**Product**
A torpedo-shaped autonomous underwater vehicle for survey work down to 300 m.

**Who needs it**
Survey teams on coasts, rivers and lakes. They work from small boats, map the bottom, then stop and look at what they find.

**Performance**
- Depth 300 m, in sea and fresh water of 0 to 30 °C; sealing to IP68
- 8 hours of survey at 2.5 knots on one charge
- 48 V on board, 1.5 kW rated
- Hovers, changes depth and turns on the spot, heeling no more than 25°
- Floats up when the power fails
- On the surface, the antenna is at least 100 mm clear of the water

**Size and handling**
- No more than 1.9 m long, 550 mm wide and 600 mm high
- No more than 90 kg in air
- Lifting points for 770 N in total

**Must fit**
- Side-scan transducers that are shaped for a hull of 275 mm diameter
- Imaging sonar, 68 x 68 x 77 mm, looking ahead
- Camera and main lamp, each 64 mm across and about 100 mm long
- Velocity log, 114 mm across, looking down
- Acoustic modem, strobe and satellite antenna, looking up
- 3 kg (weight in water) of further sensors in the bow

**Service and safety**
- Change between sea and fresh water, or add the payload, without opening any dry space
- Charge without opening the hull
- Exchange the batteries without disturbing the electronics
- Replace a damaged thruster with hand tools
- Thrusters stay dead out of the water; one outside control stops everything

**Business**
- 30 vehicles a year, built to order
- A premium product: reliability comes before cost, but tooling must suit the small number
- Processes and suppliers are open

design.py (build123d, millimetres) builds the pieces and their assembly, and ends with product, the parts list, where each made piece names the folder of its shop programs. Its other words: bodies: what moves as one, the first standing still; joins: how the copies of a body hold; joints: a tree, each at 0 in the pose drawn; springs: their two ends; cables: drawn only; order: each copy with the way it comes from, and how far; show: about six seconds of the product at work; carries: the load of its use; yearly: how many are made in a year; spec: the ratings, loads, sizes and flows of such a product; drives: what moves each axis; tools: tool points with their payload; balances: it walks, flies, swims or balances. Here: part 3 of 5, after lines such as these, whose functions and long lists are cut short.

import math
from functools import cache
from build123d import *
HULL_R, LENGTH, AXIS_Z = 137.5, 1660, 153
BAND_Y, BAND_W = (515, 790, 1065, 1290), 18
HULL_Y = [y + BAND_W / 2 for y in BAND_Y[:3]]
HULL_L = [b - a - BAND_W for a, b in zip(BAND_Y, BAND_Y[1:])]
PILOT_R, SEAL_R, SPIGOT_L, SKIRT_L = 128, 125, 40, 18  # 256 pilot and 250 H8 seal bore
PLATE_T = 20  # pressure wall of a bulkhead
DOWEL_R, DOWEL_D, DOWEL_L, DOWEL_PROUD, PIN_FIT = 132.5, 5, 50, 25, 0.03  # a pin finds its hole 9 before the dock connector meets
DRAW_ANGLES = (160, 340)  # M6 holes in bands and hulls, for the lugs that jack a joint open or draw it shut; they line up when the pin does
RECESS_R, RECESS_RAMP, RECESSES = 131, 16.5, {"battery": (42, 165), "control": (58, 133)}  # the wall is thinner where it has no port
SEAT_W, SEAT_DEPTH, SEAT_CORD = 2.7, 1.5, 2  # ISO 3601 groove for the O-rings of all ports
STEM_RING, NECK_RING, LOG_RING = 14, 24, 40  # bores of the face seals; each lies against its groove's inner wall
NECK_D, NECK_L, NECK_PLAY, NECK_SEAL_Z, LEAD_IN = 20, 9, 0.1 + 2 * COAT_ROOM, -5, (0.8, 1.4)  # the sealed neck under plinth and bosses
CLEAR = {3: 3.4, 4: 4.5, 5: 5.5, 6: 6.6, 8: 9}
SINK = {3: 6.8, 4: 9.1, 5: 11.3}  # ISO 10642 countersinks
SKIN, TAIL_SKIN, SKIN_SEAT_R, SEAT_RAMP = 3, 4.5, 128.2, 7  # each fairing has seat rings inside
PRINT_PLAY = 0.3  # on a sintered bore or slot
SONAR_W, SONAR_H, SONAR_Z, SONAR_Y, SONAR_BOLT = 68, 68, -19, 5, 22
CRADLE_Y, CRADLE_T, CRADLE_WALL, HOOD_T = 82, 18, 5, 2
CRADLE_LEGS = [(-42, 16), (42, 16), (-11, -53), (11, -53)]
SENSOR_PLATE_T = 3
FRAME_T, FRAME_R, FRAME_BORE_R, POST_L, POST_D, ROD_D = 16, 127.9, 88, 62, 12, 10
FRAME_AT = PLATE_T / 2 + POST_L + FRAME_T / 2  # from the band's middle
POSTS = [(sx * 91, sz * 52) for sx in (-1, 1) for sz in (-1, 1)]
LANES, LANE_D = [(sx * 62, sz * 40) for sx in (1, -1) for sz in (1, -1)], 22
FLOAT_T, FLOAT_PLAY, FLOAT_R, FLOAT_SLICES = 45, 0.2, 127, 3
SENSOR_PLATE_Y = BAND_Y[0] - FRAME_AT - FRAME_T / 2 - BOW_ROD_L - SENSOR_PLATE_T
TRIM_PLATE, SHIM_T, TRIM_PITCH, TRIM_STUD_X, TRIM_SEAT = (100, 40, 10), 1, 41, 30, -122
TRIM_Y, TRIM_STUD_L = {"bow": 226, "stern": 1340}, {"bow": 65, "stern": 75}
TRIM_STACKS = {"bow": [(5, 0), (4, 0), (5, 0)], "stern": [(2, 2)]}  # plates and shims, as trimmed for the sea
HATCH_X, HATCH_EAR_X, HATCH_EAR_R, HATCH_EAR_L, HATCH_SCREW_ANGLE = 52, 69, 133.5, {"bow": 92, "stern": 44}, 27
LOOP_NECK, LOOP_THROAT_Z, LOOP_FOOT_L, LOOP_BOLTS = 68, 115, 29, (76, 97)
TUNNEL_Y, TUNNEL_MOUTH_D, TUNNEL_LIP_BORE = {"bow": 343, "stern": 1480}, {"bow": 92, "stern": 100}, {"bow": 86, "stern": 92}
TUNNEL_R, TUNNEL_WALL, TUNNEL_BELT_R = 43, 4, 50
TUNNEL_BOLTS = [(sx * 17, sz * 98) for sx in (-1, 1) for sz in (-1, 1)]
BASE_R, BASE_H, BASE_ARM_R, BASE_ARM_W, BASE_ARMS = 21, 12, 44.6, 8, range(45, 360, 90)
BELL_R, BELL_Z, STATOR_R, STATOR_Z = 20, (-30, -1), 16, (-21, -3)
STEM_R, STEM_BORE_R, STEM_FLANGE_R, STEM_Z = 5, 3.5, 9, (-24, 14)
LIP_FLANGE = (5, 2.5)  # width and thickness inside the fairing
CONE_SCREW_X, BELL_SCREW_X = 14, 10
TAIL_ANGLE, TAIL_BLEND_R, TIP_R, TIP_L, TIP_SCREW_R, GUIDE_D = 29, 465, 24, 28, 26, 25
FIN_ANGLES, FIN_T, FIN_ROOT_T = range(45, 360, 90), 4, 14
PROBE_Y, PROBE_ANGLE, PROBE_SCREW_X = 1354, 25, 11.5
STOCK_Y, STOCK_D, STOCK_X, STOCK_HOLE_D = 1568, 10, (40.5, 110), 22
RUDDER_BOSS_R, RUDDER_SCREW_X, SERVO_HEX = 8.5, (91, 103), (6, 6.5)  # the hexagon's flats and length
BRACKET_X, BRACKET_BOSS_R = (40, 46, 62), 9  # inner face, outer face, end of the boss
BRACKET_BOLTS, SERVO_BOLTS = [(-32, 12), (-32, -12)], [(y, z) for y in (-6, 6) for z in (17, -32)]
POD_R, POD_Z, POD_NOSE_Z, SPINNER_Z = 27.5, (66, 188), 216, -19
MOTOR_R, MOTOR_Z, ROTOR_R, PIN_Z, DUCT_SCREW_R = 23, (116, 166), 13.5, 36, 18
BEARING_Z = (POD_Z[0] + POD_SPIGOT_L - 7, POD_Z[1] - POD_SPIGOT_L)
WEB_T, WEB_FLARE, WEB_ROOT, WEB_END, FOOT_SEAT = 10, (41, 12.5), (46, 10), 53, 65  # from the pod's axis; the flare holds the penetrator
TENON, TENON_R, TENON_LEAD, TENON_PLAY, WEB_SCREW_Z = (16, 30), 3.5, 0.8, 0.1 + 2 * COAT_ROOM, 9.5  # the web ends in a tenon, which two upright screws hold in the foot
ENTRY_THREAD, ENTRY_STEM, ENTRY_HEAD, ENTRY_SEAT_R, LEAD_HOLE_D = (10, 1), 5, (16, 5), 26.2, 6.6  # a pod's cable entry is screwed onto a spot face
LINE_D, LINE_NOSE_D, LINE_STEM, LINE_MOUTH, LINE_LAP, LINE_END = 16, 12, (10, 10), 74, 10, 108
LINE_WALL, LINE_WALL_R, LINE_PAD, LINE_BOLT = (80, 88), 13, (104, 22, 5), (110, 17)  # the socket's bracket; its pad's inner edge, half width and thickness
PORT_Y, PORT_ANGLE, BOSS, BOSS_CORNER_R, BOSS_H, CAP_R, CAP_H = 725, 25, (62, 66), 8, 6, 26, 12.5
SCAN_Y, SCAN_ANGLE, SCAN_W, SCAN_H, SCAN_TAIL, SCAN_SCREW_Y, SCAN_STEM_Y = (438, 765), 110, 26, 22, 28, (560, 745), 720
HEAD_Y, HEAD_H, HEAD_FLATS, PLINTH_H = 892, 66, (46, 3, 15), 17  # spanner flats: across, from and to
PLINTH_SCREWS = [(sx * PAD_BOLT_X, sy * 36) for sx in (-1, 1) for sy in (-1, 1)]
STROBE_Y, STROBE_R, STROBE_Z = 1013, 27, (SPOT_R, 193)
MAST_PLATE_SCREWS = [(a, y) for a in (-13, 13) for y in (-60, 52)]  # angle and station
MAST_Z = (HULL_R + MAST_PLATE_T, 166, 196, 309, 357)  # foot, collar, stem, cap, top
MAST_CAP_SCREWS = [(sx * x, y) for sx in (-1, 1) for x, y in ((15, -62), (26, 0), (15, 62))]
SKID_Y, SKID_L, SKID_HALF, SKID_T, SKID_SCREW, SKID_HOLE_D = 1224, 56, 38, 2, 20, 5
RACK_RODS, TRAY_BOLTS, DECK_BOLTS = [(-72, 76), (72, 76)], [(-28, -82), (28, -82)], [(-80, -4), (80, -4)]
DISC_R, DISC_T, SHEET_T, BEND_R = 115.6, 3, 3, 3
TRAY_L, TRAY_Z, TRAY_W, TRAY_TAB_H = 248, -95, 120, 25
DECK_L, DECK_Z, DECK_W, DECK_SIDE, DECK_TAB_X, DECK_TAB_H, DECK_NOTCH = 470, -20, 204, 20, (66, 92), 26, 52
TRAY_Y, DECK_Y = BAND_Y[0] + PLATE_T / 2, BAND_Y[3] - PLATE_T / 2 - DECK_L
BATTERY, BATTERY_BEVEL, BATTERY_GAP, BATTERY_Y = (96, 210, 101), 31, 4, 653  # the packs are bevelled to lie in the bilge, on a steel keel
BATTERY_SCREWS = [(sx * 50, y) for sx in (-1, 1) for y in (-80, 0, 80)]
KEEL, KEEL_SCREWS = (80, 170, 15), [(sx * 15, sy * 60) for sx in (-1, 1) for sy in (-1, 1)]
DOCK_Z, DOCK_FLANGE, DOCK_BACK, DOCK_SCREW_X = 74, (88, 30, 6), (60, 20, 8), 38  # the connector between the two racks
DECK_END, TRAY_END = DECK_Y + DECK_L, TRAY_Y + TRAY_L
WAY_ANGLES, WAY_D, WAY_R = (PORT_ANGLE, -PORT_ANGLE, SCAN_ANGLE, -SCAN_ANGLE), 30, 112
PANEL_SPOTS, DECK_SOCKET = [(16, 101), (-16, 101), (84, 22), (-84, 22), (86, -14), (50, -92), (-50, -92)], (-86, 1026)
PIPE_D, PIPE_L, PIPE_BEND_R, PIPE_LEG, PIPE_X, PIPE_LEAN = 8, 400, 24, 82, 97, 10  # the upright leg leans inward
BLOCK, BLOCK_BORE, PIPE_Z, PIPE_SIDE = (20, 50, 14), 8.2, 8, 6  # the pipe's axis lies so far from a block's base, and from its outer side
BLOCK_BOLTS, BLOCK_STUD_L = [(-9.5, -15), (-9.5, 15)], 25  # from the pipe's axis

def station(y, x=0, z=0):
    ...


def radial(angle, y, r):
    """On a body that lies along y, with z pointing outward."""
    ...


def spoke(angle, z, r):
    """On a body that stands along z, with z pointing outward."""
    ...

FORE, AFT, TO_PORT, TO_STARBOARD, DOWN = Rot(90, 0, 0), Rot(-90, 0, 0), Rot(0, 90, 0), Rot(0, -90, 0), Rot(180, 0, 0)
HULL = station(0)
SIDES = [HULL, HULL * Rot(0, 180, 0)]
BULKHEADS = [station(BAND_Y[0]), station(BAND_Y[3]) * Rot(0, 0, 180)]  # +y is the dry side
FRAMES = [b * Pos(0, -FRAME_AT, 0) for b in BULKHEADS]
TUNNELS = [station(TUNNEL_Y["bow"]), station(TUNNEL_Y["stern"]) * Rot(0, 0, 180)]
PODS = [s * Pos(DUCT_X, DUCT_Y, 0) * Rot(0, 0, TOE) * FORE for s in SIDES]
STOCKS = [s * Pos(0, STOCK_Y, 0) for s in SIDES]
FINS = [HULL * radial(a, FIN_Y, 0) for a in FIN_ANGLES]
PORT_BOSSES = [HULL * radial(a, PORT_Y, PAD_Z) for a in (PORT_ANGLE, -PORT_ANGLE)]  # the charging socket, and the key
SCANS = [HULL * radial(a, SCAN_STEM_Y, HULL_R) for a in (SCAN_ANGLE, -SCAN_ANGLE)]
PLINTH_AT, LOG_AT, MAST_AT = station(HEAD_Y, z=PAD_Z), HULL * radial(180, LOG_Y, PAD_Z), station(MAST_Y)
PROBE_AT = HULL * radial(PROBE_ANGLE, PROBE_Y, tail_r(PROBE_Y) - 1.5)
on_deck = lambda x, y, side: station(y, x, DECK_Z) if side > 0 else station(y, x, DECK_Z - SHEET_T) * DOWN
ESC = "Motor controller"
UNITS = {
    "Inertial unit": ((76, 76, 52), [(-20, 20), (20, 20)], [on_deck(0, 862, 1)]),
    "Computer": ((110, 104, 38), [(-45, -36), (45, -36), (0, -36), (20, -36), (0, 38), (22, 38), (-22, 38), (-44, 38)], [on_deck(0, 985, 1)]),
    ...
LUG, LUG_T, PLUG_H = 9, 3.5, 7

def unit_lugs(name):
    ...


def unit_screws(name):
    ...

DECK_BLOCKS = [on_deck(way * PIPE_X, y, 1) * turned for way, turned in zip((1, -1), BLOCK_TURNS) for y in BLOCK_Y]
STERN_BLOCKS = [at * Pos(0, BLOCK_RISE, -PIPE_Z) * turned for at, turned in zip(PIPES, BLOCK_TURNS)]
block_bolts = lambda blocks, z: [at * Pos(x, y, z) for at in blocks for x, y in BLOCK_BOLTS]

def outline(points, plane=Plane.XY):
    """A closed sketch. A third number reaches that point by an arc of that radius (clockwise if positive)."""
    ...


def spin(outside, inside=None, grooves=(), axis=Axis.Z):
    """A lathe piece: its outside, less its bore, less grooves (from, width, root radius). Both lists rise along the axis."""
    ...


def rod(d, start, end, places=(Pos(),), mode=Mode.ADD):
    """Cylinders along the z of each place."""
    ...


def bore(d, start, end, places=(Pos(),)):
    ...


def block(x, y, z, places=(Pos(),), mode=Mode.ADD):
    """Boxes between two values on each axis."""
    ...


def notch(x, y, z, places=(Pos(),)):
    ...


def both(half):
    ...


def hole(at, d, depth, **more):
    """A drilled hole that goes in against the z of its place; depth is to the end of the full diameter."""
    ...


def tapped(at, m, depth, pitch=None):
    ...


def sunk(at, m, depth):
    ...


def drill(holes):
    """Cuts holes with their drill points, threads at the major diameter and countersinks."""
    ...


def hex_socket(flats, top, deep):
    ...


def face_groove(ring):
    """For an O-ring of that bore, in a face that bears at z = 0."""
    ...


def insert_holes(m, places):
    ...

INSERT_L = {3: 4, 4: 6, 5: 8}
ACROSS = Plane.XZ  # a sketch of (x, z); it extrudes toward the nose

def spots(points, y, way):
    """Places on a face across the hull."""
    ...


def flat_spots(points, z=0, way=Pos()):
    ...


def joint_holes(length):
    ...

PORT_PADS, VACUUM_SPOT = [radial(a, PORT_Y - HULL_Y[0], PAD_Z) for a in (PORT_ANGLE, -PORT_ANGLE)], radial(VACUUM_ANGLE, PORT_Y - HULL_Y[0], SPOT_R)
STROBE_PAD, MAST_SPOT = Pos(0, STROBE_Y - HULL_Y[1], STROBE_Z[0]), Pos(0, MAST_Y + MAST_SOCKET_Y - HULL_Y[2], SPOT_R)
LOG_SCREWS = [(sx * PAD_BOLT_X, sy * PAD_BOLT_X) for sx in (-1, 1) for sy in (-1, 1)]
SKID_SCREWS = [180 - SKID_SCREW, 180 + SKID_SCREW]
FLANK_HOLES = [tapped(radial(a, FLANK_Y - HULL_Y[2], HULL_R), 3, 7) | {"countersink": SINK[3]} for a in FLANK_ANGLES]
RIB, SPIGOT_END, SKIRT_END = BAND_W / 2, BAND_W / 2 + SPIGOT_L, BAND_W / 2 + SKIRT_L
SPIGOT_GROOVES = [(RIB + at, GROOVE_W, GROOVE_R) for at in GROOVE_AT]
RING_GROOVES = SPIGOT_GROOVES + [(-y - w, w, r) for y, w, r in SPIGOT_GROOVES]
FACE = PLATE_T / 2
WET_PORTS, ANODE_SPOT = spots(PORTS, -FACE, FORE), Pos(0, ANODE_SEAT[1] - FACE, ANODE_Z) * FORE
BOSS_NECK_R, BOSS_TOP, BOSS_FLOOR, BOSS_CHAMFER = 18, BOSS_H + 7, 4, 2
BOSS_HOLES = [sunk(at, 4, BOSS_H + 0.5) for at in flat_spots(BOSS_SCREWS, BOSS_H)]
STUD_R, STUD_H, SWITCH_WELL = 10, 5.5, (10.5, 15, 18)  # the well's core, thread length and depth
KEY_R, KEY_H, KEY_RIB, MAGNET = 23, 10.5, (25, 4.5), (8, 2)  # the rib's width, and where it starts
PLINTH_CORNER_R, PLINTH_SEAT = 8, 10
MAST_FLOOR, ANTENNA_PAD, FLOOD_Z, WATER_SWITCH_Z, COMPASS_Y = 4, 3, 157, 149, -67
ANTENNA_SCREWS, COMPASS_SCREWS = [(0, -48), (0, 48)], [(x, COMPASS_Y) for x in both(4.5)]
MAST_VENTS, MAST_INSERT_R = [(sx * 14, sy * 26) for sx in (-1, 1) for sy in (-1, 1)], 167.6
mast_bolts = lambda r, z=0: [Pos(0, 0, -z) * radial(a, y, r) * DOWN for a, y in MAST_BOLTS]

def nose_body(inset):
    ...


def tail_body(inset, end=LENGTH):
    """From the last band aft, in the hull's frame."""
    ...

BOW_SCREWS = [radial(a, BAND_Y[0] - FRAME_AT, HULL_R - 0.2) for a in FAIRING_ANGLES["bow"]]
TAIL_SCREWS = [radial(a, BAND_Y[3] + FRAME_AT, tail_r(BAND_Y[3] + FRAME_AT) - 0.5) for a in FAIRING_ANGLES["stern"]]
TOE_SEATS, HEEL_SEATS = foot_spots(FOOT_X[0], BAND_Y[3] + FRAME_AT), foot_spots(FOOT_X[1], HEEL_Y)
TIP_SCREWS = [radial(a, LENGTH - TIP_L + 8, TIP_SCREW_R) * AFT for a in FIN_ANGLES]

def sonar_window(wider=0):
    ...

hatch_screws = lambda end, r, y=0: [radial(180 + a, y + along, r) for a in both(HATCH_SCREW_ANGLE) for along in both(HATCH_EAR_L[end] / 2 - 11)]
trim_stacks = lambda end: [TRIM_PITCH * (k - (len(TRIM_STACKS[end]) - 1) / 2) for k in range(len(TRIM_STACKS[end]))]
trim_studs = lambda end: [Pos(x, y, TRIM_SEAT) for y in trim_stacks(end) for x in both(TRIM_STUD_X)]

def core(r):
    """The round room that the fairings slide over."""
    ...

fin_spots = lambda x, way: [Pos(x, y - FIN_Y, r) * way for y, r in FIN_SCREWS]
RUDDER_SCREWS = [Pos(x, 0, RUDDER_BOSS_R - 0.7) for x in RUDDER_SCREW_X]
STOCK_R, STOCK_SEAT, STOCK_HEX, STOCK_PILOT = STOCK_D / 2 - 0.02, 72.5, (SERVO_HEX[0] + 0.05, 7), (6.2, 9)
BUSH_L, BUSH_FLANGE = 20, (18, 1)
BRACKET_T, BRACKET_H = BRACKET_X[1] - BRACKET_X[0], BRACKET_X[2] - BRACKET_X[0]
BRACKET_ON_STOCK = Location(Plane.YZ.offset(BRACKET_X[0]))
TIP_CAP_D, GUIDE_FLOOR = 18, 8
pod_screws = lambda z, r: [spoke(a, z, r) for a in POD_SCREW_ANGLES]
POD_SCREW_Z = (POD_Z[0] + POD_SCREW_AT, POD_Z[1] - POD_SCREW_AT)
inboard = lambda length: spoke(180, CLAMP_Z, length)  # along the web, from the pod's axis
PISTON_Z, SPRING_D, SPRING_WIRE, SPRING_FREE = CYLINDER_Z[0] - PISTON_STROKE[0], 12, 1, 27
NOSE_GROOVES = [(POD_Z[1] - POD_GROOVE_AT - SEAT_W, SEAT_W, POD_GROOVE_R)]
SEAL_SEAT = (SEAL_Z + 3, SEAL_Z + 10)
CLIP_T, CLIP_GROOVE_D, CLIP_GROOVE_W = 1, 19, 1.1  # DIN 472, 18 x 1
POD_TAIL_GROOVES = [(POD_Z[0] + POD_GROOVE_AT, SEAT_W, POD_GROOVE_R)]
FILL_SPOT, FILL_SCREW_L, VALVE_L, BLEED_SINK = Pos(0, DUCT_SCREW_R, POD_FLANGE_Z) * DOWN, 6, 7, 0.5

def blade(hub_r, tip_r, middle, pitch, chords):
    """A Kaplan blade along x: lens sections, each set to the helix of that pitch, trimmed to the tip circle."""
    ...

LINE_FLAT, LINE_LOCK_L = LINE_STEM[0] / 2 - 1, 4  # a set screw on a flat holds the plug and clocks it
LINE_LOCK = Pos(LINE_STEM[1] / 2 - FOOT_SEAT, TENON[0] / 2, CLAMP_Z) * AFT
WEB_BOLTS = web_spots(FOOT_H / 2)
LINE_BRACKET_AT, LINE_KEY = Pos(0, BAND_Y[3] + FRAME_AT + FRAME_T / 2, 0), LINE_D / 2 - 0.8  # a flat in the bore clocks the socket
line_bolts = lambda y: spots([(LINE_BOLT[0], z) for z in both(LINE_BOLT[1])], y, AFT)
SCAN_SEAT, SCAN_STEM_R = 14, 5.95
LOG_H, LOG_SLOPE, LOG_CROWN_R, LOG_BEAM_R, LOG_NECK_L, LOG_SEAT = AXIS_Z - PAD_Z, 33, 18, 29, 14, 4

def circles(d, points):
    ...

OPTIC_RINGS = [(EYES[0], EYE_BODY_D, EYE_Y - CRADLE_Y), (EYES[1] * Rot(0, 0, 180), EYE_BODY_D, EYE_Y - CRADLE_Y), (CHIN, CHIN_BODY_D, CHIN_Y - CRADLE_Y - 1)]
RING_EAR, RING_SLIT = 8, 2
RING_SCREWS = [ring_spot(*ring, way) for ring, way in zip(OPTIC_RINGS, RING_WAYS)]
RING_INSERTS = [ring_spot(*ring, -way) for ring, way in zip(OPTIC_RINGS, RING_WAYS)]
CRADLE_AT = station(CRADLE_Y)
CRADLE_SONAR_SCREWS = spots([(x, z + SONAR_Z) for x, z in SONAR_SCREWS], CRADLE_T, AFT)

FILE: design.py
@cache
def make_sensor_cradle():
    own, leg = CRADLE_AT.inverse(), SENSOR_PLATE_Y - CRADLE_Y
    with BuildPart() as p:
        block(both(52), (0, CRADLE_T), (-62, 50))
        block(both(12), (1, CRADLE_T - 1), (-72, -60))
        extrude(ACROSS.offset(-HOOD_T) * sonar_window(HOOD_T + 0.5), CRADLE_Y + HOOD_T, (0, -1, 0))  # a hood lines the sonar's window
        extrude(ACROSS * sonar_window(0.5), CRADLE_Y, (0, -1, 0), mode=Mode.SUBTRACT)
        for at, d, z in OPTIC_RINGS:
            rod(d + 2 * CRADLE_WALL, z - CRADLE_T, z, [own * at])
            block((d / 2, d / 2 + 16), both(RING_EAR), (z - CRADLE_T, z), [own * at])
        for at, d, z in OPTIC_RINGS:
            bore(d, z - CRADLE_T - 5, z + 5, [own * at])
            notch((0, d / 2 + 17), both(RING_SLIT / 2), (z - CRADLE_T - 1, z + 1), [own * at])
        add(own * HULL * nose_body(SKIN + 0.6), mode=Mode.INTERSECT)
        rod(13, CRADLE_T, leg, spots(CRADLE_LEGS, 0, AFT))
        insert_holes(5, spots(CRADLE_LEGS, leg, AFT))
        bore(CLEAR[4], -2 * RING_EAR, 0, [own * at for at in RING_SCREWS])
        bore(5, -INSERT_L[4], 0, [own * at for at in RING_INSERTS])
        bore(CLEAR[4], -CRADLE_T, 0, CRADLE_SONAR_SCREWS)
        bore(LANE_D, 0, CRADLE_T, spots([(0, SONAR_Z)], 0, AFT))
    return p.part

# ======== Tunnel thrusters
TUNNEL_REACH = {"bow": BAND_Y[0] - FRAME_AT - FRAME_T / 2 - TUNNEL_Y["bow"], "stern": TUNNEL_Y["stern"] - BAND_Y[3] - FRAME_AT - FRAME_T / 2}
BASE_SCREWS = [spoke(a, BASE_H / 2, TUNNEL_BELT_R - 1) for a in BASE_ARMS]


def tunnel(end):
    """A tube with a belt for the motor's base, and two arms to the frame ring at +y."""
    reach = TUNNEL_REACH[end]
    rod(2 * (TUNNEL_R + TUNNEL_WALL), -140, 140)
    rod(2 * TUNNEL_BELT_R, -4, BASE_H + 4)
    for z in both(TUNNEL_BOLTS[-1][1]):
        block(both(26), (30, reach), (z - 7, z + 7))
    insert_holes(5, spots(TUNNEL_BOLTS, reach, AFT))


def tunnel_bore():
    bore(2 * TUNNEL_R, -140, 140)
    notch((0, BASE_ARM_R + 0.2), both(BASE_ARM_W / 2 + 0.2), (0, 140), [Rot(0, 0, a) for a in BASE_ARMS])  # the base slides down these to its stop
    bore(CLEAR[3], -8, 0, BASE_SCREWS)
    bore(7, 0, 20, BASE_SCREWS)
    bore(8, 0, 20, [spoke(90, BASE_H / 2, TUNNEL_R - 5)])


@cache
def make_bow_tunnel():
    with BuildPart() as p:
        tunnel("bow")
        add(Pos(0, -TUNNEL_Y["bow"], 0) * core(SKIN_SEAT_R - 0.6), mode=Mode.INTERSECT)
        tunnel_bore()
    return p.part


BRACKET_SCREWS = [s * BRACKET_ON_STOCK * at for s in STOCKS for at in flat_spots(BRACKET_BOLTS, BRACKET_T)]
BRACKET_INSERTS = [at * Pos(0, 0, -BRACKET_T) for at in BRACKET_SCREWS]


@cache
def make_stern_tunnel():
    own, end = TUNNELS[1].inverse(), TUNNEL_Y["stern"] - STOCK_Y - BRACKET_BOLTS[0][0] - 8
    with BuildPart() as p:
        tunnel("stern")
        block(both(BRACKET_X[0]), (end, -20), both(20))
        insert_holes(5, [own * at for at in BRACKET_INSERTS])
        add(own * HULL * tail_body(TAIL_SKIN + LIP_FLANGE[1] + 0.6), mode=Mode.INTERSECT)
        tunnel_bore()
    return p.part


CONE_SCREWS = flat_spots([(x, 0) for x in both(CONE_SCREW_X)], BASE_H + 3)


@cache
def make_motor_base():
    with BuildPart() as p:
        rod(2 * BASE_R, 0, BASE_H)
        rod(15, STATOR_Z[1], 0)
        arms = [Rot(0, 0, a) for a in BASE_ARMS]
        block((BASE_R - 2, BASE_ARM_R), both(2), (0, BASE_H), arms)
        block((BASE_ARM_R - 11, BASE_ARM_R), both(BASE_ARM_W / 2), (0, BASE_H), arms)
        bore(2 * STEM_R + PRINT_PLAY, STATOR_Z[1], BASE_H)
        notch(both(3.7), (8.5, BASE_R), (0, BASE_H))  # takes the stator's lead boss, which clocks it
        bore(2.3, -14, 0, BASE_SCREWS)
        bore(2.3, -13, 0, CONE_SCREWS)
    return p.part


@cache
def make_motor_cone():
    with BuildPart() as p:
        spin([(BASE_R, BASE_H), (BASE_R, BASE_H + 6), (0, BASE_H + 28, -22)],
             [(STEM_FLANGE_R + 0.4, BASE_H), (STEM_FLANGE_R + 0.4, STEM_Z[1]), (7, STEM_Z[1]), (7, BASE_H + 15), (0, BASE_H + 22)])  # its step holds the bearing tube down
        bore(CLEAR[3], -3, 0, CONE_SCREWS)
        bore(6.2, 0, 30, CONE_SCREWS)
    return p.part


STEM_OUTSIDE = [(STEM_R - 0.4, STEM_Z[0]), (STEM_R, STEM_Z[0] + 0.4), (STEM_R, BASE_H), (STEM_FLANGE_R, BASE_H), (STEM_FLANGE_R, STEM_Z[1])]
STEM_INSIDE = [(STEM_BORE_R + 0.3, STEM_Z[0]), (STEM_BORE_R, STEM_Z[0] + 0.3), (STEM_BORE_R, STEM_Z[1] - 0.3), (STEM_BORE_R + 0.3, STEM_Z[1])]


@cache
def make_bearing_tube():
    with BuildPart() as p:
        spin(STEM_OUTSIDE, STEM_INSIDE)
    return p.part


PROP_FLOOR = BELL_Z[0] - 3
BELL_SCREWS = flat_spots([(x, 0) for x in both(BELL_SCREW_X)], PROP_FLOOR, DOWN)


@cache
def make_tunnel_propeller():
    with BuildPart() as p:
        spin([(0, PROP_FLOOR - 14), (BELL_R + 2.4, BELL_Z[0], -23), (BELL_R + 2.4, BELL_Z[1] - 1)])
        with PolarLocations(0, 3, 30):
            add(blade(BELL_R + 2.4, TUNNEL_R - 1.3, -16, 75, (26, 28, 32, 36)))
        bore(2 * BELL_R + 0.3, BELL_Z[0], 0)
        bore(CLEAR[3], -3, 0, BELL_SCREWS)
        bore(6.2, 0, 20, BELL_SCREWS)
    return p.part


@cache
def make_tunnel_stator():
    with BuildPart() as p:
        rod(2 * STATOR_R, *STATOR_Z)
        notch((9, STATOR_R), both(0.8), STATOR_Z, [Rot(0, 0, 30 + 40 * k) for k in range(9)])
        block(both(3.5), (9, 15), (STATOR_Z[1] - 1, BASE_H - 2))
        bore(2 * STEM_R + 0.05, *STATOR_Z)
    return p.part


@cache
def make_tunnel_rotor():
    floor = STEM_Z[0] - 1.1
    with BuildPart() as p:
        spin([(BELL_R, BELL_Z[0]), (BELL_R, BELL_Z[1])], [(BELL_R - 1.5, floor), (BELL_R - 1.5, BELL_Z[1])])
        block((STATOR_R + 0.5, BELL_R - 1), both(3.6), STATOR_Z, [Rot(0, 0, 30 * k) for k in range(12)])
        rod(4.96, floor, STEM_Z[1] + 9)
        bore(3, BELL_Z[0], floor, flat_spots([(x, 0) for x in both(BELL_SCREW_X)]))
    return p.part


@cache
def make_motor_bush():
    with BuildPart() as p:
        spin([(STEM_BORE_R + 0.03, -6), (STEM_BORE_R + 0.03, 0), (5.5, 0), (5.5, 1)], [(2.52, -6), (2.52, 1)])
    return p.part


COLLAR_Z = STEM_Z[1] + 1.2
COLLAR_SCREW = spoke(0, COLLAR_Z + 3, 2.48 + 3)


@cache
def make_shaft_collar():
    with BuildPart() as p:
        spin([(5, COLLAR_Z), (5, COLLAR_Z + 6)], [(2.5, COLLAR_Z), (2.5, COLLAR_Z + 6)])
        bore(3, -4, 0, [COLLAR_SCREW])
    return p.part


# ======== Bought drive parts
@cache
def make_main_stator():
    with BuildPart() as p:
        spin([(MOTOR_R - 2, MOTOR_Z[0] - 3), (MOTOR_R - 2, MOTOR_Z[0]), (MOTOR_R - 0.02, MOTOR_Z[0]), (MOTOR_R - 0.02, MOTOR_Z[1])], [(ROTOR_R + 0.5, MOTOR_Z[0] - 3), (ROTOR_R + 0.5, MOTOR_Z[1])])
        notch((ROTOR_R, ROTOR_R + 3), both(0.8), MOTOR_Z, [Rot(0, 0, 15 + 30 * k) for k in range(12)])
    return p.part


@cache
def make_main_rotor():
    with BuildPart() as p:
        rod(2 * ROTOR_R, *MOTOR_Z)
        bore(10, *MOTOR_Z)
    return p.part


def sleeve(inner, outer, length):
    with BuildPart() as p:
        rod(outer, 0, length)
        bore(inner, 0, length)
    return p.part


@cache
def make_bearing_inner():
    with BuildPart() as p:
        spin([(6.25, 0), (6.25, 7)], [(4, 0), (4, 7)], [(2, 3, 5.5)])
    return p.part


@cache
def make_bearing_outer():
    with BuildPart() as p:
        spin([(11, 0), (11, 7)], [(6.5, 0), (6.5, 2.04), (5.55, 2.04), (5.55, 4.96), (6.5, 4.96), (6.5, 7)])
    return p.part


@cache
def make_shaft_seal():
    """Two sprung lips, back to back: one faces the sea, the other the oil. Their hollows are packed with grease, so that they hold no air."""
    lip, length = [(7.5, 0), (7.5, 2.5), (5, 2.5), (4.6, 0.5), (3.85, 1.2)], SEAL_SEAT[1] - SEAL_SEAT[0]
    with BuildPart() as p:
        spin([(9.02, 0), (9.02, length)], [*lip, (4.5, length / 2), *[(r, length - z) for r, z in lip[::-1]]])
    return p.part


@cache
def make_seal_circlip():
    """DIN 472, as it lies in its groove."""
    eyes = [Rot(0, 0, a) * Pos(7.4, 0, 0) for a in both(32)]
    with BuildPart() as p:
        rod(CLIP_GROOVE_D, 0, CLIP_T)
        bore(15.6, 0, CLIP_T, [Pos(0.5, 0, 0)])
        notch((0, CLIP_GROOVE_D), both(4), (0, CLIP_T))
        rod(4, 0, CLIP_T, eyes)
        bore(2, 0, CLIP_T, eyes)
    return p.part


@cache
def make_stock_bush():
    (flange, thick), inner = BUSH_FLANGE, STOCK_D / 2 + 0.02
    with BuildPart() as p:
        spin([(flange / 2, 0), (flange / 2, thick), (6.04, thick), (6.04, BUSH_L)], [(inner, 0), (inner, BUSH_L)])
    return p.part


ENTRY_CORD, ENTRY_GROOVE = 1.5, (2.1, 1.1)  # width and depth


@cache
def make_pod_penetrator():
    (head, high), r, (wide, deep) = ENTRY_HEAD, ENTRY_THREAD[0] / 2, ENTRY_GROOVE
    with BuildPart() as p:
        spin([(r, -ENTRY_STEM), (r, deep), (r + wide, deep), (r + wide, 0), (head / 2, 0), (head / 2, 2)])
        hexagon(13, 2, high)
    return p.part


@cache
def make_fill_valve():
    with BuildPart() as p:
        spin([(2.5, -VALVE_L), (2.5, 0)], [(0.8, -VALVE_L), (0.8, 0)])
        hex_socket(2.5, 0, 2)
    return p.part


@cache
def make_pod_anode():
    """Its cone seats in the tube's bare countersink."""
    with BuildPart() as p:
        spin([(1.9, -1.5), (SINK[3] / 2, 0), (8, 0), (7, POD_ANODE_H)], [(1.6, -1.5), (1.6, POD_ANODE_H - 1.8), (SINK[3] / 2, POD_ANODE_H)])
    return p.part


POD_ANODE_H, LINE_NUT = 4, (19, 5)  # the nut's flats and height
LINE_START, LINE_TIP, LINE_THREAD_END = FOOT_SEAT - LINE_STEM[1], LINE_MOUTH + LINE_LAP, LINE_WALL[1] + LINE_NUT[1] + 2


@cache
def make_line_plug():
    stem, nose = LINE_STEM[0] / 2 - 0.05, LINE_NOSE_D / 2
    with BuildPart() as p:
        spin([(stem, LINE_START), (stem, FOOT_SEAT), (nose + 1, FOOT_SEAT), (nose + 1, LINE_MOUTH - 1), (nose, LINE_MOUTH - 1), (nose, LINE_TIP - 1.5), (nose - 1, LINE_TIP)])
        notch(both(stem), (-stem, -LINE_FLAT), (LINE_START + 3, FOOT_SEAT - 3))
    return p.part


@cache
def make_line_socket():
    r, well = LINE_D / 2, LINE_NOSE_D / 2 + 0.02
    with BuildPart() as p:
        spin([(r + 2, LINE_MOUTH), (r + 2, LINE_WALL[0]), (r, LINE_WALL[0]), (r, LINE_THREAD_END), (r - 2, LINE_THREAD_END), (4, LINE_END)],
             [(well + 2, LINE_MOUTH), (well, LINE_MOUTH + 3), (well, LINE_TIP + 1)])
        notch((LINE_KEY, r), both(r), (LINE_WALL[0], LINE_THREAD_END))
    return p.part


@cache
def make_socket_nut():
    with BuildPart() as p:
        hexagon(LINE_NUT[0], 0, LINE_NUT[1])
        bore(LINE_D, 0, LINE_NUT[1])
    return p.part


SERVO_LEAD, SERVO_TOP = (20, -12, -24), STOCK_X[0] + SERVO_HEX[1]


@cache
def make_servo_case():
    with BuildPart() as p:
        block((2, BRACKET_X[0]), both(12), (-28, 13))
        fillet(p.edges().filter_by(Axis.X), 2)
        block((BRACKET_X[0] - 5, BRACKET_X[0]), both(10), (-36, 21))
        bore(9.1, 29, BRACKET_X[0], [TO_PORT])
        bore(3, -5, 0, [BRACKET_ON_STOCK * at for at in flat_spots(SERVO_BOLTS)])
    return p.part


@cache
def make_servo_output():
    with BuildPart() as p:
        rod(9, 29, STOCK_X[0])
        with BuildSketch(Plane.XY.offset(STOCK_X[0])):
            RegularPolygon(SERVO_HEX[0] / 2, 6, major_radius=False)
        extrude(amount=SERVO_HEX[1])
        bore(3, SERVO_TOP - 7, SERVO_TOP)
    return p.part


# ======== Racks
DISC_WINDOW, DISC_FLATS, DOCK_SCREWS = (128, 122, 25, -11), (-107, 110), [(x, DOCK_Z) for x in both(DOCK_SCREW_X)]
PANEL_THREAD = (10, 1)
panel_hole = lambda at: tapped(at, PANEL_THREAD[0], SHEET_T + 2.5, PANEL_THREAD[1])
DISC_HOLES = [panel_hole(at) for at in flat_spots(PANEL_SPOTS, DISC_T)]
way_spot = lambda angle, r: (r * math.sin(math.radians(angle)), r * math.cos(math.radians(angle)))


@cache
def make_rack_disc():
    with BuildPart() as p:
        with BuildSketch():
            Circle(DISC_R)
            with Locations((0, sum(DISC_FLATS) / 2)):
                Rectangle(3 * DISC_R, DISC_FLATS[1] - DISC_FLATS[0], mode=Mode.INTERSECT)
            circles(WAY_D, [way_spot(a, WAY_R) for a in WAY_ANGLES])
            with Locations((0, DISC_WINDOW[3])):
                RectangleRounded(*DISC_WINDOW[:3], mode=Mode.SUBTRACT)
            circles(CLEAR[6], RACK_RODS)
            circles(CLEAR[5], TRAY_BOLTS + DECK_BOLTS)
            with Locations((0, DOCK_Z)):
                RectangleRounded(DOCK_BACK[0] + 1, DOCK_BACK[1] + 1, 2, mode=Mode.SUBTRACT)
            circles(CLEAR[4], DOCK_SCREWS)
        extrude(amount=DISC_T)
        drill(DISC_HOLES)
    return p.part


def flange(plane, width, high):
    """A bent edge, drawn from where the bend starts: plane's x points outward, its y from the sheet's outer face the way the edge turns."""
    out = BEND_R + SHEET_T
    extrude(outline([(0, 0), (out, out, -out), (out, high), (BEND_R, high), (BEND_R, out), (0, SHEET_T, BEND_R)], plane), width / 2, both=True)


BEND_OUT = BEND_R + SHEET_T
edge_plane = lambda origin, outward, way: Plane(origin, outward, Vector(outward).cross(Vector(0, 0, way)))
TRAY_HOLES = [(x, BATTERY_Y - TRAY_Y + y) for x, y in BATTERY_SCREWS + KEEL_SCREWS]


@cache
def make_battery_tray():
    """The packs that are screwed to it make it stiff."""
    with BuildPart() as p:
        block(both(TRAY_W / 2), (BEND_OUT, TRAY_L - BEND_OUT), (0, SHEET_T))
        for way in (-1, 1):
            flange(edge_plane((0, TRAY_L / 2 + way * (TRAY_L / 2 - BEND_OUT), 0), (0, way, 0), 1), TRAY_W, TRAY_TAB_H)
        bore(CLEAR[5], 0, SHEET_T, flat_spots(TRAY_HOLES))
        bore(CLEAR[5], 0, TRAY_L, spots([(x, z - TRAY_Z + SHEET_T) for x, z in TRAY_BOLTS], 0, AFT))
    return p.part


KEEL_HOLES = [sunk(at, 5, KEEL[2] + 0.5) for at in flat_spots(KEEL_SCREWS, KEEL[2])]


@cache
def make_keel_bar():
    with BuildPart() as p:
        block(both(KEEL[0] / 2), both(KEEL[1] / 2), (0, KEEL[2]))
        drill(KEEL_HOLES)
    return p.part


@cache
def boxed_unit(name):
    (w, l, h), sockets, _ = UNITS[name]
    with BuildPart() as p:
        block(both(w / 2), both(l / 2), (0, h))
        fillet(p.edges().filter_by(Axis.Z), 3)
        block(both(w / 2), both(l / 2 + LUG), (0, LUG_T))
        block(both(5.5), both(4), (h, h + PLUG_H), flat_spots(sockets))
        bore(CLEAR[3], 0, LUG_T, flat_spots(unit_lugs(name)))
    return p.part


BOARD_T, SPACER_L, SPACER_D = 1.6, 12, 4.2
SPACER_H = SPACER_L - SHEET_T
BOARDS = {"Power board": ((150, 88), (0, 974, -1)), "Control board": ((132, 84), (0, 1180, 1))}
POWER_PLUGS = {"J1": (-14, 32), "J2": (12, 32), "J3": (44, 32), "J4": (-20, -33), "J5": (4, -33), "J6": (28, -33), "J7": (52, -33), "J8": (-58, -4), "J9": (-58, -16), "J10": (-58, -28)}
CONTROL_PLUGS = {"J1": (-54, -10), "J2": (54, 10), "J3": (22, -34), "J4": (54, -10), "J5": (-14, -34), "J6": (-44, -34), "J7": (-30, -34),
                 "J8": (42, 34), "J9": (-42, 34), "J10": (-24, 34), "J11": (2, -34), "J12": (0, 34), "J13": (20, 34), "J15": (38, -34)}
board_holes = lambda name: [(sx * (BOARDS[name][0][0] / 2 - 5), sy * (BOARDS[name][0][1] / 2 - 5)) for sx in (-1, 1) for sy in (-1, 1)] + BOARD_POSTS[name]
BOARD_POSTS = {"Power board": [(-37, -38), (70, 0), (-34, 39)], "Control board": [(0, 20), (0, -20)]}
board_at = lambda name: on_deck(*BOARDS[name][1]) * Pos(0, 0, SPACER_H)


def bare_board(name):
    with BuildPart() as p:
        with BuildSketch():
            Rectangle(*BOARDS[name][0])
            circles(3.2, board_holes(name))
        extrude(amount=BOARD_T)
    return p.part


@cache
def make_power_board():
    return bare_board("Power board")


@cache
def make_control_board():
    return bare_board("Control board")


DECK_AT, TRAY_AT = station(DECK_Y, z=DECK_Z - SHEET_T), station(TRAY_Y, z=TRAY_Z - SHEET_T)
DECK_SCREWS, CONTROLLER_SCREWS = [at for name in UNITS if name != ESC for at in unit_screws(name)], unit_screws(ESC)
SPACERS = [on_deck(*BOARDS[name][1]) * at for name in BOARDS for at in flat_spots(board_holes(name))]
BLOCK_STUDS, BLOCK_NUTS, BLOCK_SCREWS = block_bolts(DECK_BLOCKS, -SHEET_T), block_bolts(DECK_BLOCKS, BLOCK[2]), block_bolts(STERN_BLOCKS, BLOCK[2])
GROMMETS, GROMMET_D = [(-74, 912), (-74, 1124), (74, 1124), (74, 912), (-66, 876)], 20
deck_spots = lambda places: [Pos(at.position.X, at.position.Y - DECK_Y, SHEET_T) for at in places]
DECK_HOLES = [*[tapped(at, 3, 4.5) for at in deck_spots(DECK_SCREWS)], *[hole(at, SPACER_D, SHEET_T + 0.5) for at in deck_spots(SPACERS)],
              *[hole(at, 3, SHEET_T + 0.5) for at in deck_spots(BLOCK_STUDS)], panel_hole(*deck_spots([Pos(*DECK_SOCKET)]))]
DECK_CUT_R = 8


@cache
def make_deck():
    half, tab = DECK_W / 2 - BEND_OUT, DECK_TAB_X[1] - DECK_TAB_X[0]
    with BuildPart() as p:
        with BuildSketch():
            with Locations((0, DECK_L / 2)):
                Rectangle(2 * half, DECK_L - 2 * BEND_OUT)
            with Locations((0, DECK_L)):
                RectangleRounded(2 * DECK_TAB_X[0], 2 * DECK_NOTCH, DECK_CUT_R, mode=Mode.SUBTRACT)
            circles(GROMMET_D, [(x, y - DECK_Y) for x, y in GROMMETS])
        extrude(amount=SHEET_T)
        for way in (-1, 1):
            flange(edge_plane((way * half, DECK_L / 2, SHEET_T), (way, 0, 0), -1), DECK_L - 2 * BEND_OUT, DECK_SIDE)
            for x in both(sum(DECK_TAB_X) / 2):
                flange(edge_plane((x, DECK_L / 2 + way * (DECK_L / 2 - BEND_OUT), 0), (0, way, 0), 1), tab, DECK_TAB_H + SHEET_T)
        bore(CLEAR[5], 0, DECK_L, spots([(x, z - DECK_Z + SHEET_T) for x, z in DECK_BOLTS], 0, AFT))
        drill(DECK_HOLES)
    return p.part


BLOCK_MOUTHS = [Pos(0, way * BLOCK[1] / 2, PIPE_Z) * out for way, out in ((1, AFT), (-1, FORE))]
BLOCK_HOLES = [*[hole(at, BLOCK_BORE, depth, countersink=BLOCK_BORE + 1) for at, depth in zip(BLOCK_MOUTHS, (BLOCK[1] + 0.5, 1))],
               *[hole(at, CLEAR[3], BLOCK[2] + 0.5) for at in flat_spots(BLOCK_BOLTS, BLOCK[2])]]


@cache
def make_heat_block():
    """It is bolted down on heat-conducting paste."""
    wide, long, high = BLOCK
    with BuildPart() as p:
        block((PIPE_SIDE - wide, PIPE_SIDE), both(long / 2), (0, high))
        drill(BLOCK_HOLES)
    return p.part


@cache
def make_heat_pipe():
    """Bought bent."""
    run = PIPE_L - PIPE_LEG + (2 - math.pi / 2) * PIPE_BEND_R
    with BuildPart() as p:
        with BuildLine():
            FilletPolyline((0, 0, run), (0, 0, 0), (0, PIPE_LEG, 0), radius=PIPE_BEND_R)
        with BuildSketch(Plane.XY.offset(run)):
            Circle(PIPE_D / 2)
        sweep()
    return p.part


# ======== Bought electrical parts
BATTERY_POWER, BATTERY_SERVICE = (30, 0), [(54, 40), (54, -40)]  # the small sockets carry charge and enable
BATTERIES = [station(BATTERY_Y, z=TRAY_Z) * Rot(0, 0, a) for a in (0, 180)]
BATTERY_THREADS = [(x, y) for x, y in BATTERY_SCREWS + KEEL_SCREWS if x > 0]


@cache
def make_battery():
    wide, long, high = BATTERY
    with BuildPart() as p:
        block((BATTERY_GAP / 2, BATTERY_GAP / 2 + wide), both(long / 2), (0, high))
        chamfer(p.edges().filter_by(Axis.Y).group_by(Axis.Z)[0].sort_by(Axis.X)[-1], BATTERY_BEVEL)
        fillet(p.edges().filter_by(Axis.Y).group_by(Axis.Z)[-1], 5)
        block(both(7), both(11), (0, PLUG_H), flat_spots([BATTERY_POWER], high))
        block(both(5.5), both(4), (0, 3), flat_spots(BATTERY_SERVICE, high))
        bore(5, 0, 11, flat_spots(BATTERY_THREADS))
    return p.part


DOCK_GAP = DECK_Y - TRAY_END - 2 * DISC_T


def dock_half(front):
    """A flange on a rack disc, with the leads' end through the disc."""
    (wide, high, thick), (back_w, back_h, deep) = DOCK_FLANGE, DOCK_BACK
    block(both(wide / 2), both(high / 2), (0, thick))
    block(both(back_w / 2 - 0.5), both(back_h / 2 - 0.5), (-DISC_T - deep, 0))
    block(both(back_w / 2 + front), both(back_h / 2 + front), (thick, DOCK_GAP - thick - 1.5))
    bore(4, 0, thick, flat_spots([(x, 0) for x in both(DOCK_SCREW_X)]))


@cache
def make_dock_plug():
    with BuildPart() as p:
        dock_half(0)
        chamfer(p.edges().group_by(Axis.Z)[-1], 2.5)
    return p.part


@cache
def make_dock_socket():
    with BuildPart() as p:
        dock_half(3)
        notch(both(DOCK_BACK[0] / 2 + 0.2), both(DOCK_BACK[1] / 2 + 0.2), (DOCK_FLANGE[2], DOCK_GAP))
    return p.part


def hexagon(flats, start, end):
    with BuildSketch(Plane.XY.offset(start)) as s:
        RegularPolygon(flats / 2, 6, major_radius=False)
    extrude(s.sketch, end - start)


def hex_fitting(stem, high):
    """An M12 x 1.5 stem under a hexagon, whose round flange holds the O-ring in a closed groove."""
    spin([(6, -stem), (6, 0), (11, 0), (11, 3)])
    hexagon(19, 3, high)
    face_groove(STEM_RING)


SOCKET_STEM, SHORT_STEM, SOCKET_H, PLUG_END = PLATE_T + 1, 11, 18, 46


def wet_socket(stem):
    with BuildPart() as p:
        hex_fitting(stem, 8)
        rod(14, 8, SOCKET_H)
        notch(both(1.2), (4, 7), (SOCKET_H - 3, SOCKET_H))  # key way
    return p.part


@cache
def make_bulkhead_socket():
    return wet_socket(SOCKET_STEM)


@cache
def make_mast_socket():
    return wet_socket(SHORT_STEM)


@cache
def make_cable_plug():
    with BuildPart() as p:
        spin([(9.5, 9), (9.5, 27), (7, 29), (7, 36), (4, PLUG_END)], [(7, 9), (7, SOCKET_H)])
    return p.part


@cache
def make_depth_sensor():
    with BuildPart() as p:
        hex_fitting(SOCKET_STEM, 12)
        bore(5, 8, 12)
    return p.part


@cache
def make_arming_switch():
    with BuildPart() as p:
        hex_fitting(SOCKET_STEM, 10)
        spin([(5, 10), (5, 13), (0, 18)])  # the prism
    return p.part


@cache
def make_vacuum_port():
    with BuildPart() as p:
        hex_fitting(SHORT_STEM, 7)
        spin([(8, 7), (8, 12), (7, 13)])
    return p.part


@cache
def make_charging_socket():
    with BuildPart() as p:
        hex_fitting(SHORT_STEM, 8)
        bore(10, 5, 8)
    return p.part


SWITCH_STEM, SWITCH_HEAD = 12, 4


@cache
def make_stop_switch():
    with BuildPart() as p:
        spin([(5, 0.5 - SWITCH_WELL[2]), (5, -SWITCH_STEM), (6, -SWITCH_STEM), (6, 0)])
        hexagon(14, 0, SWITCH_HEAD)
    return p.part


TETHER_STEM, TETHER_HEAD, TIP_CAP_THREAD = 27, 6, 12


@cache
def make_tether_socket():
    with BuildPart() as p:
        rod(12, -TETHER_STEM, 0)
        hexagon(17, 0, TETHER_HEAD)
    return p.part


@cache
def make_tip_cap():
    high = TIP_L - GUIDE_FLOOR
    with BuildPart() as p:
        spin([(TIP_CAP_D / 2, 0), (TIP_CAP_D / 2, high)], [(6, 0), (6, TIP_CAP_THREAD)])
        hex_socket(4, high, 4)
    return p.part


PANEL_BACK, PANEL_BOSS, PANEL_EXIT = SHEET_T + 5, (3, 8), (14, 0, 10)


@cache
def make_panel_socket():
    with BuildPart() as p:
        rod(PANEL_THREAD[0], -PANEL_BACK, 0)
        hexagon(13, 0, 2)
        rod(8, 2, PANEL_BOSS[1])
    return p.part


@cache
def make_panel_plug():
    with BuildPart() as p:
        spin([(6.5, PANEL_BOSS[0]), (6.5, 13), (5.5, 14)], [(4, PANEL_BOSS[0]), (4, PANEL_BOSS[1])])
        rod(7, 5, PANEL_EXIT[0], [Pos(0, 0, PANEL_EXIT[2]) * TO_PORT])
    return p.part


ANTENNA, COMPASS = (32, 108, 18), (18, 18, 12)


@cache
def make_antenna():
    with BuildPart() as p:
        with BuildSketch():
            SlotOverall(ANTENNA[1], ANTENNA[0], rotation=90)
        extrude(amount=ANTENNA[2])
        bore(3, 0, 8, flat_spots(ANTENNA_SCREWS))
    return p.part


@cache
def make_compass():
    with BuildPart() as p:
        block(both(COMPASS[0] / 2), (COMPASS_Y - COMPASS[1] / 2, COMPASS_Y + COMPASS[1] / 2), (0, COMPASS[2]))
        fillet(p.edges().filter_by(Axis.Z), 2)
        bore(3, 0, 8, flat_spots(COMPASS_SCREWS))
    return p.part


@cache
def make_anode():
    with BuildPart() as p:
        spin([(20, 0), (18, 14)], [(3.3, 0), (3.3, 6), (6, 6), (6, 14)])
    return p.part


LEAK_SPOTS = [(610, RECESS_R), (985, SEAL_R), (1170, RECESS_R)]  # station and bore, at the lowest point of each hull


@cache
def make_leak_probe():
    with BuildPart() as p:
        block(both(8), both(14), (0, 5))
        add(Pos(0, -20, SEAL_R) * core(SEAL_R), mode=Mode.INTERSECT)
    return p.part


@cache
def make_key_magnet():
    with BuildPart() as p:
        rod(MAGNET[0], 0, MAGNET[1])
    return p.part


@cache
def make_grommet():
    r = GROMMET_D / 2
    with BuildPart() as p:
        spin([(r + 1, -2), (r + 1, 0), (r, 0), (r, SHEET_T), (r + 1, SHEET_T), (r + 1, SHEET_T + 2)], [(r - 3, -2), (r - 3, SHEET_T + 2)])
    return p.part


# ======== Standard parts
WASHER = (6.4, 18, 1.6)  # ISO 7093
KEY = {3: 2.5, 4: 3, 5: 4, 6: 5, 8: 6}


@cache
def cap_screw(m, length):
    head = {3: 5.5, 4: 7, 5: 8.5, 6: 10, 8: 13}[m] / 2
    with BuildPart() as p:
        spin([(m / 2, -length), (m / 2, 0), (head, 0), (head, m)])
        hex_socket(KEY[m], m, 0.55 * m)
    return p.part


@cache
def sunk_screw(m, length):
    with BuildPart() as p:
        spin([(m / 2, -length), (m / 2, -0.62 * m), (1.12 * m, 0)])
        hex_socket(KEY[m] - 0.5, 0, 0.44 * m)
    return p.part


@cache
def button_screw(m, length):
    head = {4: 7.6, 5: 9.5, 6: 10.5}[m] / 2
    with BuildPart() as p:
        spin([(m / 2, -length), (m / 2, 0), (head, 0), (head, 0.4), (0.4 * m, 0.55 * m, -m)])
        hex_socket({4: 2.5, 5: 3, 6: 4}[m], 0.55 * m, 0.35 * m)
    return p.part


@cache
def make_lock_nut():
    """ISO 7040 M5"""
    with BuildPart() as p:
        with BuildSketch():
            RegularPolygon(4, 6, major_radius=False)
        extrude(amount=4.7)
        rod(7.5, 4.7, 6.2)
        bore(5, 0, 6.2)
    return p.part


@cache
def make_block_nut():
    """ISO 10511 M3"""
    with BuildPart() as p:
        hexagon(5.5, 0, 2.4)
        rod(5.2, 2.4, 4)
        bore(3, 0, 4)
    return p.part


@cache
def make_block_stud():
    """Self-clinching; its head ends flush with the sheet."""
    with BuildPart() as p:
        spin([(1.5, 0), (1.5, BLOCK_STUD_L - 0.36), (1.14, BLOCK_STUD_L)])
    return p.part


@cache
def tapping_screw(length):
    with BuildPart() as p:
        spin([(0.3, -length), (1.45, 2.3 - length), (1.45, 0), (2.75, 0), (2.75, 1.4), (1.8, 2.4)])
        notch(both(1.3), both(0.3), (1.1, 2.4), [Pos(), Rot(0, 0, 90)])
    return p.part


@cache
def set_screw(m, length):
    with BuildPart() as p:
        spin([(0.38 * m, -length), (m / 2, 0.36 - length), (m / 2, 0)])
        hex_socket(m / 2, 0, 1.2)
    return p.part


@cache
def insert(m, length=None):
    with BuildPart() as p:
        rod(m + 1, -(length or INSERT_L[m]), 0)
        bore(m, -(length or INSERT_L[m]), 0)
    return p.part


@cache
def stud(m, length):
    with BuildPart() as p:
        rod(m, -length, 0)
    return p.part


@cache
def dowel(d, length):
    with BuildPart() as p:
        spin([(0.4 * d, 0), (d / 2, d / 10), (d / 2, length - d / 10), (0.4 * d, length)])
    return p.part


@cache
def o_ring(inner, cord):
    with BuildPart() as p:
        Torus((inner + cord) / 2, cord / 2)
    return p.part


# ======== Where the small parts sit
each = lambda frames, places: [f * at for f in frames for at in places]
lift = lambda z: Pos(0, 0, z)
HULLS, RINGS = [station(y) for y in HULL_Y], [station(y) for y in BAND_Y[1:3]]
joint_screws = lambda k: [HULLS[k] * h["at"] for h in joint_holes(HULL_L[k]) if h["d"] == CLEAR[4]]
groove_rings = lambda grooves: [Pos(0, start + width / 2, 0) * AFT for start, width, _ in grooves]

HULL_SEALS = each(RINGS, groove_rings(RING_GROOVES)) + each(BULKHEADS, groove_rings(SPIGOT_GROOVES))
DOWELS = each([RINGS[0] * Rot(0, 0, 180), RINGS[1], *BULKHEADS], [Pos(0, RIB + DOWEL_PROUD, -DOWEL_R) * FORE])  # the long end is on the side that is parted
(*BOW_SOCKETS, ARMING_AT, DEPTH_AT), (*STERN_SOCKETS, FIBRE_AT) = (each([b], WET_PORTS) for b in BULKHEADS)
SOCKETS, MAST_SOCKET_AT, VACUUM_AT = BOW_SOCKETS + STERN_SOCKETS, HULLS[2] * MAST_SPOT, HULLS[0] * VACUUM_SPOT
CHARGE_AT, SWITCH_AT, KEY_AT = PORT_BOSSES[0] * lift(BOSS_FLOOR), PORT_BOSSES[1] * lift(-NECK_L) * DOWN, PORT_BOSSES[1] * lift(BOSS_H)
HEAD_AT, STROBE_AT = PLINTH_AT * lift(PLINTH_H), station(STROBE_Y, z=STROBE_Z[0])
FITTINGS = {**{f"Bulkhead socket-{n}": at for n, at in enumerate(SOCKETS, 1)}, "Arming switch-1": ARMING_AT, "Depth sensor-1": DEPTH_AT, "Fibre socket-1": FIBRE_AT,
            "Mast socket-1": MAST_SOCKET_AT, "Vacuum port-1": VACUUM_AT, "Charging socket-1": CHARGE_AT, "Acoustic head-1": HEAD_AT}
in_groove = lambda places: [at * lift(SEAT_DEPTH / 2) for at in places]
NECKS, BOSS_BOLTS = [*PORT_BOSSES, PLINTH_AT], each(PORT_BOSSES, [h["at"] for h in BOSS_HOLES])
draw_plugs = lambda *hulls: [HULLS[k] * h["at"] for k in hulls for h in joint_holes(HULL_L[k]) if "tap" in h]
BAND_PLUGS = each(RINGS + BULKHEADS, [radial(a, 0, HULL_R) for a in DRAW_ANGLES])
BLANKING_SCREWS = each([HULLS[2]], [h["at"] for h in FLANK_HOLES])
SCAN_SCREWS = each(SCANS, flat_spots([(0, y - SCAN_STEM_Y) for y in SCAN_SCREW_Y], SCAN_SEAT))
PAD_SCREWS = each([PLINTH_AT], flat_spots(PLINTH_SCREWS, PLINTH_SEAT))
LOG_BOLTS = each([LOG_AT], flat_spots(LOG_SCREWS, LOG_SEAT))
MAST_PLATE_AT, MAST_TOP_AT = MAST_AT * Rot(0, 180, 0), MAST_AT * lift(MAST_Z[3])
MAST_PLATE_BOLTS = each([MAST_AT], [radial(a, y, MAST_Z[0]) for a, y in MAST_PLATE_SCREWS])
MAST_LONG_BOLTS, MAST_INSERTS = each([MAST_AT], mast_bolts(HULL_R)), each([MAST_AT], mast_bolts(MAST_INSERT_R))
RADOME_SCREWS, ANTENNA_BOLTS = (each([MAST_TOP_AT], flat_spots(points, 0, DOWN)) for points in (MAST_CAP_SCREWS, ANTENNA_SCREWS + COMPASS_SCREWS))
RADOME_INSERTS, ANTENNA_AT, COMPASS_AT = [at * lift(-MAST_FLOOR) for at in RADOME_SCREWS], MAST_TOP_AT * lift(MAST_FLOOR + ANTENNA_PAD), MAST_TOP_AT * lift(MAST_FLOOR)
SKID_BOLTS = [HULL * radial(a, SKID_Y, HULL_R + SKID_T) for a in SKID_SCREWS]
LEAK_PROBES = [station(y, z=-r) for y, r in LEAK_SPOTS]
LOOP_SCREWS = each(BULKHEADS, spots([(0, z) for z in LOOP_BOLTS], -FACE - LOOP_FOOT_L, FORE))
ANODES = each(BULKHEADS, [ANODE_SPOT])
ANODE_SCREWS = [at * lift(6) for at in ANODES]
FRAME_POSTS = each(BULKHEADS, spots(POSTS, -FACE, FORE))
BOW_RODS, STERN_RODS = (each([f], spots(POSTS, -FRAME_T / 2, FORE)) for f in FRAMES)
TUNNEL_SCREWS = each(FRAMES, spots(TUNNEL_BOLTS, FRAME_T / 2, AFT))
TUNNEL_INSERTS = [at * lift(-FRAME_T) for at in TUNNEL_SCREWS]
PAIR = [FORE, Rot(0, 180, 0) * FORE]
BULKHEAD_CHEEKS = each([b * Pos(0, -SKIRT_END, 0) for b in BULKHEADS], PAIR)
CHEEKS = each([FRAMES[0] * Pos(0, -FRAME_T / 2 - k * FLOAT_T, 0) for k in range(FLOAT_SLICES)], PAIR)
STERN_FLOATS, STERN_ROD_ENDS = each([FRAMES[1] * Pos(0, -FRAME_T / 2 - FLOAT_T, 0)], [AFT, Rot(0, 180, 0) * AFT]), [at * lift(FLOAT_T) for at in STERN_RODS]
TRAYS = {end: station(y) for end, y in TRIM_Y.items()}
STACKS = [(TRAYS[end] * Pos(0, y, TRIM_SEAT), *counts) for end in TRAYS for y, counts in zip(trim_stacks(end), TRIM_STACKS[end])]
TRIM_WEIGHTS = [at * lift(k * TRIM_PLATE[2]) for at, plates, _ in STACKS for k in range(plates)]
TRIM_SHIMS = [at * lift(plates * TRIM_PLATE[2] + k * SHIM_T) for at, plates, shims in STACKS for k in range(shims)]
TRIM_NUTS = [at * Pos(x, 0, plates * TRIM_PLATE[2] + shims * SHIM_T) for at, plates, shims in STACKS for x in both(TRIM_STUD_X)]
STUD_SEATS = {end: each([at], trim_studs(end)) for end, at in TRAYS.items()}
HATCH_SCREWS, HATCH_INSERTS = ([place for end, at in TRAYS.items() for place in each([at], hatch_screws(end, r))] for r in (HULL_R - 0.3, HATCH_EAR_R))
FLOAT_DISCS = [FRAMES[0] * Pos(0, -FRAME_T / 2 - (FLOAT_SLICES + k) * FLOAT_T, 0) * FORE for k in range(FLOAT_SLICES)]
SENSOR_PLATE_AT, SONAR_AT = station(SENSOR_PLATE_Y + SENSOR_PLATE_T) * FORE, station(SONAR_Y, z=SONAR_Z) * FORE
SENSOR_PLATE_SCREWS = each([HULL], spots(POSTS, SENSOR_PLATE_Y, FORE))
CRADLE_SCREWS = each([HULL], spots(CRADLE_LEGS, SENSOR_PLATE_Y + SENSOR_PLATE_T, AFT))
CRADLE_INSERTS = [at * lift(-SENSOR_PLATE_T) for at in CRADLE_SCREWS]
SONAR_BOLTS = each([CRADLE_AT], CRADLE_SONAR_SCREWS)
FAIRING_SCREWS, GUIDE_SCREWS, TOES, HEELS = (each([HULL], places) for places in (BOW_SCREWS + TAIL_SCREWS, TIP_SCREWS, TOE_SEATS, HEEL_SEATS))
FOOT_BOLTS, LARGE_INSERTS = each(PODS, WEB_BOLTS), CRADLE_INSERTS + TUNNEL_INSERTS + BRACKET_INSERTS + HEELS + STUD_SEATS["bow"] + STUD_SEATS["stern"]
PROBE_SCREWS = each([PROBE_AT], flat_spots([(x, 0) for x in both(PROBE_SCREW_X)], 3))
FIN_BOLTS, FIN_INSERTS = each(FINS, fin_spots(FIN_ROOT_T / 2, TO_PORT)), each(FINS, fin_spots(-FIN_ROOT_T / 2, TO_STARBOARD))
MOTOR_BUSHES = each(TUNNELS, [lift(STEM_Z[1]), lift(STEM_Z[0]) * DOWN])
MOTOR_BASE_SCREWS, MOTOR_CONE_SCREWS, PROPELLER_SCREWS, COLLAR_SCREWS = (each(TUNNELS, places) for places in (BASE_SCREWS, CONE_SCREWS, BELL_SCREWS, [COLLAR_SCREW]))
BRACKETS, STOCK_AXES = each(STOCKS, [BRACKET_ON_STOCK]), each(STOCKS, [TO_PORT])
SERVO_SCREWS = each(BRACKETS, flat_spots(SERVO_BOLTS, BRACKET_T))
STOCK_SCREWS, BLADE_SCREWS = each(STOCK_AXES, [lift(STOCK_SEAT)]), each(STOCKS, RUDDER_SCREWS)
POD_BEARINGS = each(PODS, [lift(z) for z in BEARING_Z])
POD_SEALS = each(PODS, [lift(start + width / 2) for start, width, _ in POD_TAIL_GROOVES + NOSE_GROOVES])
POD_ANODES = each(PODS, pod_screws(POD_SCREW_Z[1], POD_R)[1:2])  # under the inboard screw of each nose
POD_SCREWS = each(PODS, pod_screws(POD_SCREW_Z[0], POD_R) + pod_screws(POD_SCREW_Z[1], POD_R)[::2])
PISTONS, LINE_PLUGS = each(PODS, [lift(PISTON_Z)]), each(PODS, [inboard(0)])
LINE_BRACKETS = each(SIDES, [LINE_BRACKET_AT])
LINE_BRACKET_SCREWS, LINE_LOCKS = each(LINE_BRACKETS, line_bolts(LINE_PAD[2])), each(PODS, [LINE_LOCK * lift(LINE_FLAT + LINE_LOCK_L - TENON[0] / 2)])
GUIDE_AT = station(LENGTH - TIP_L) * AFT
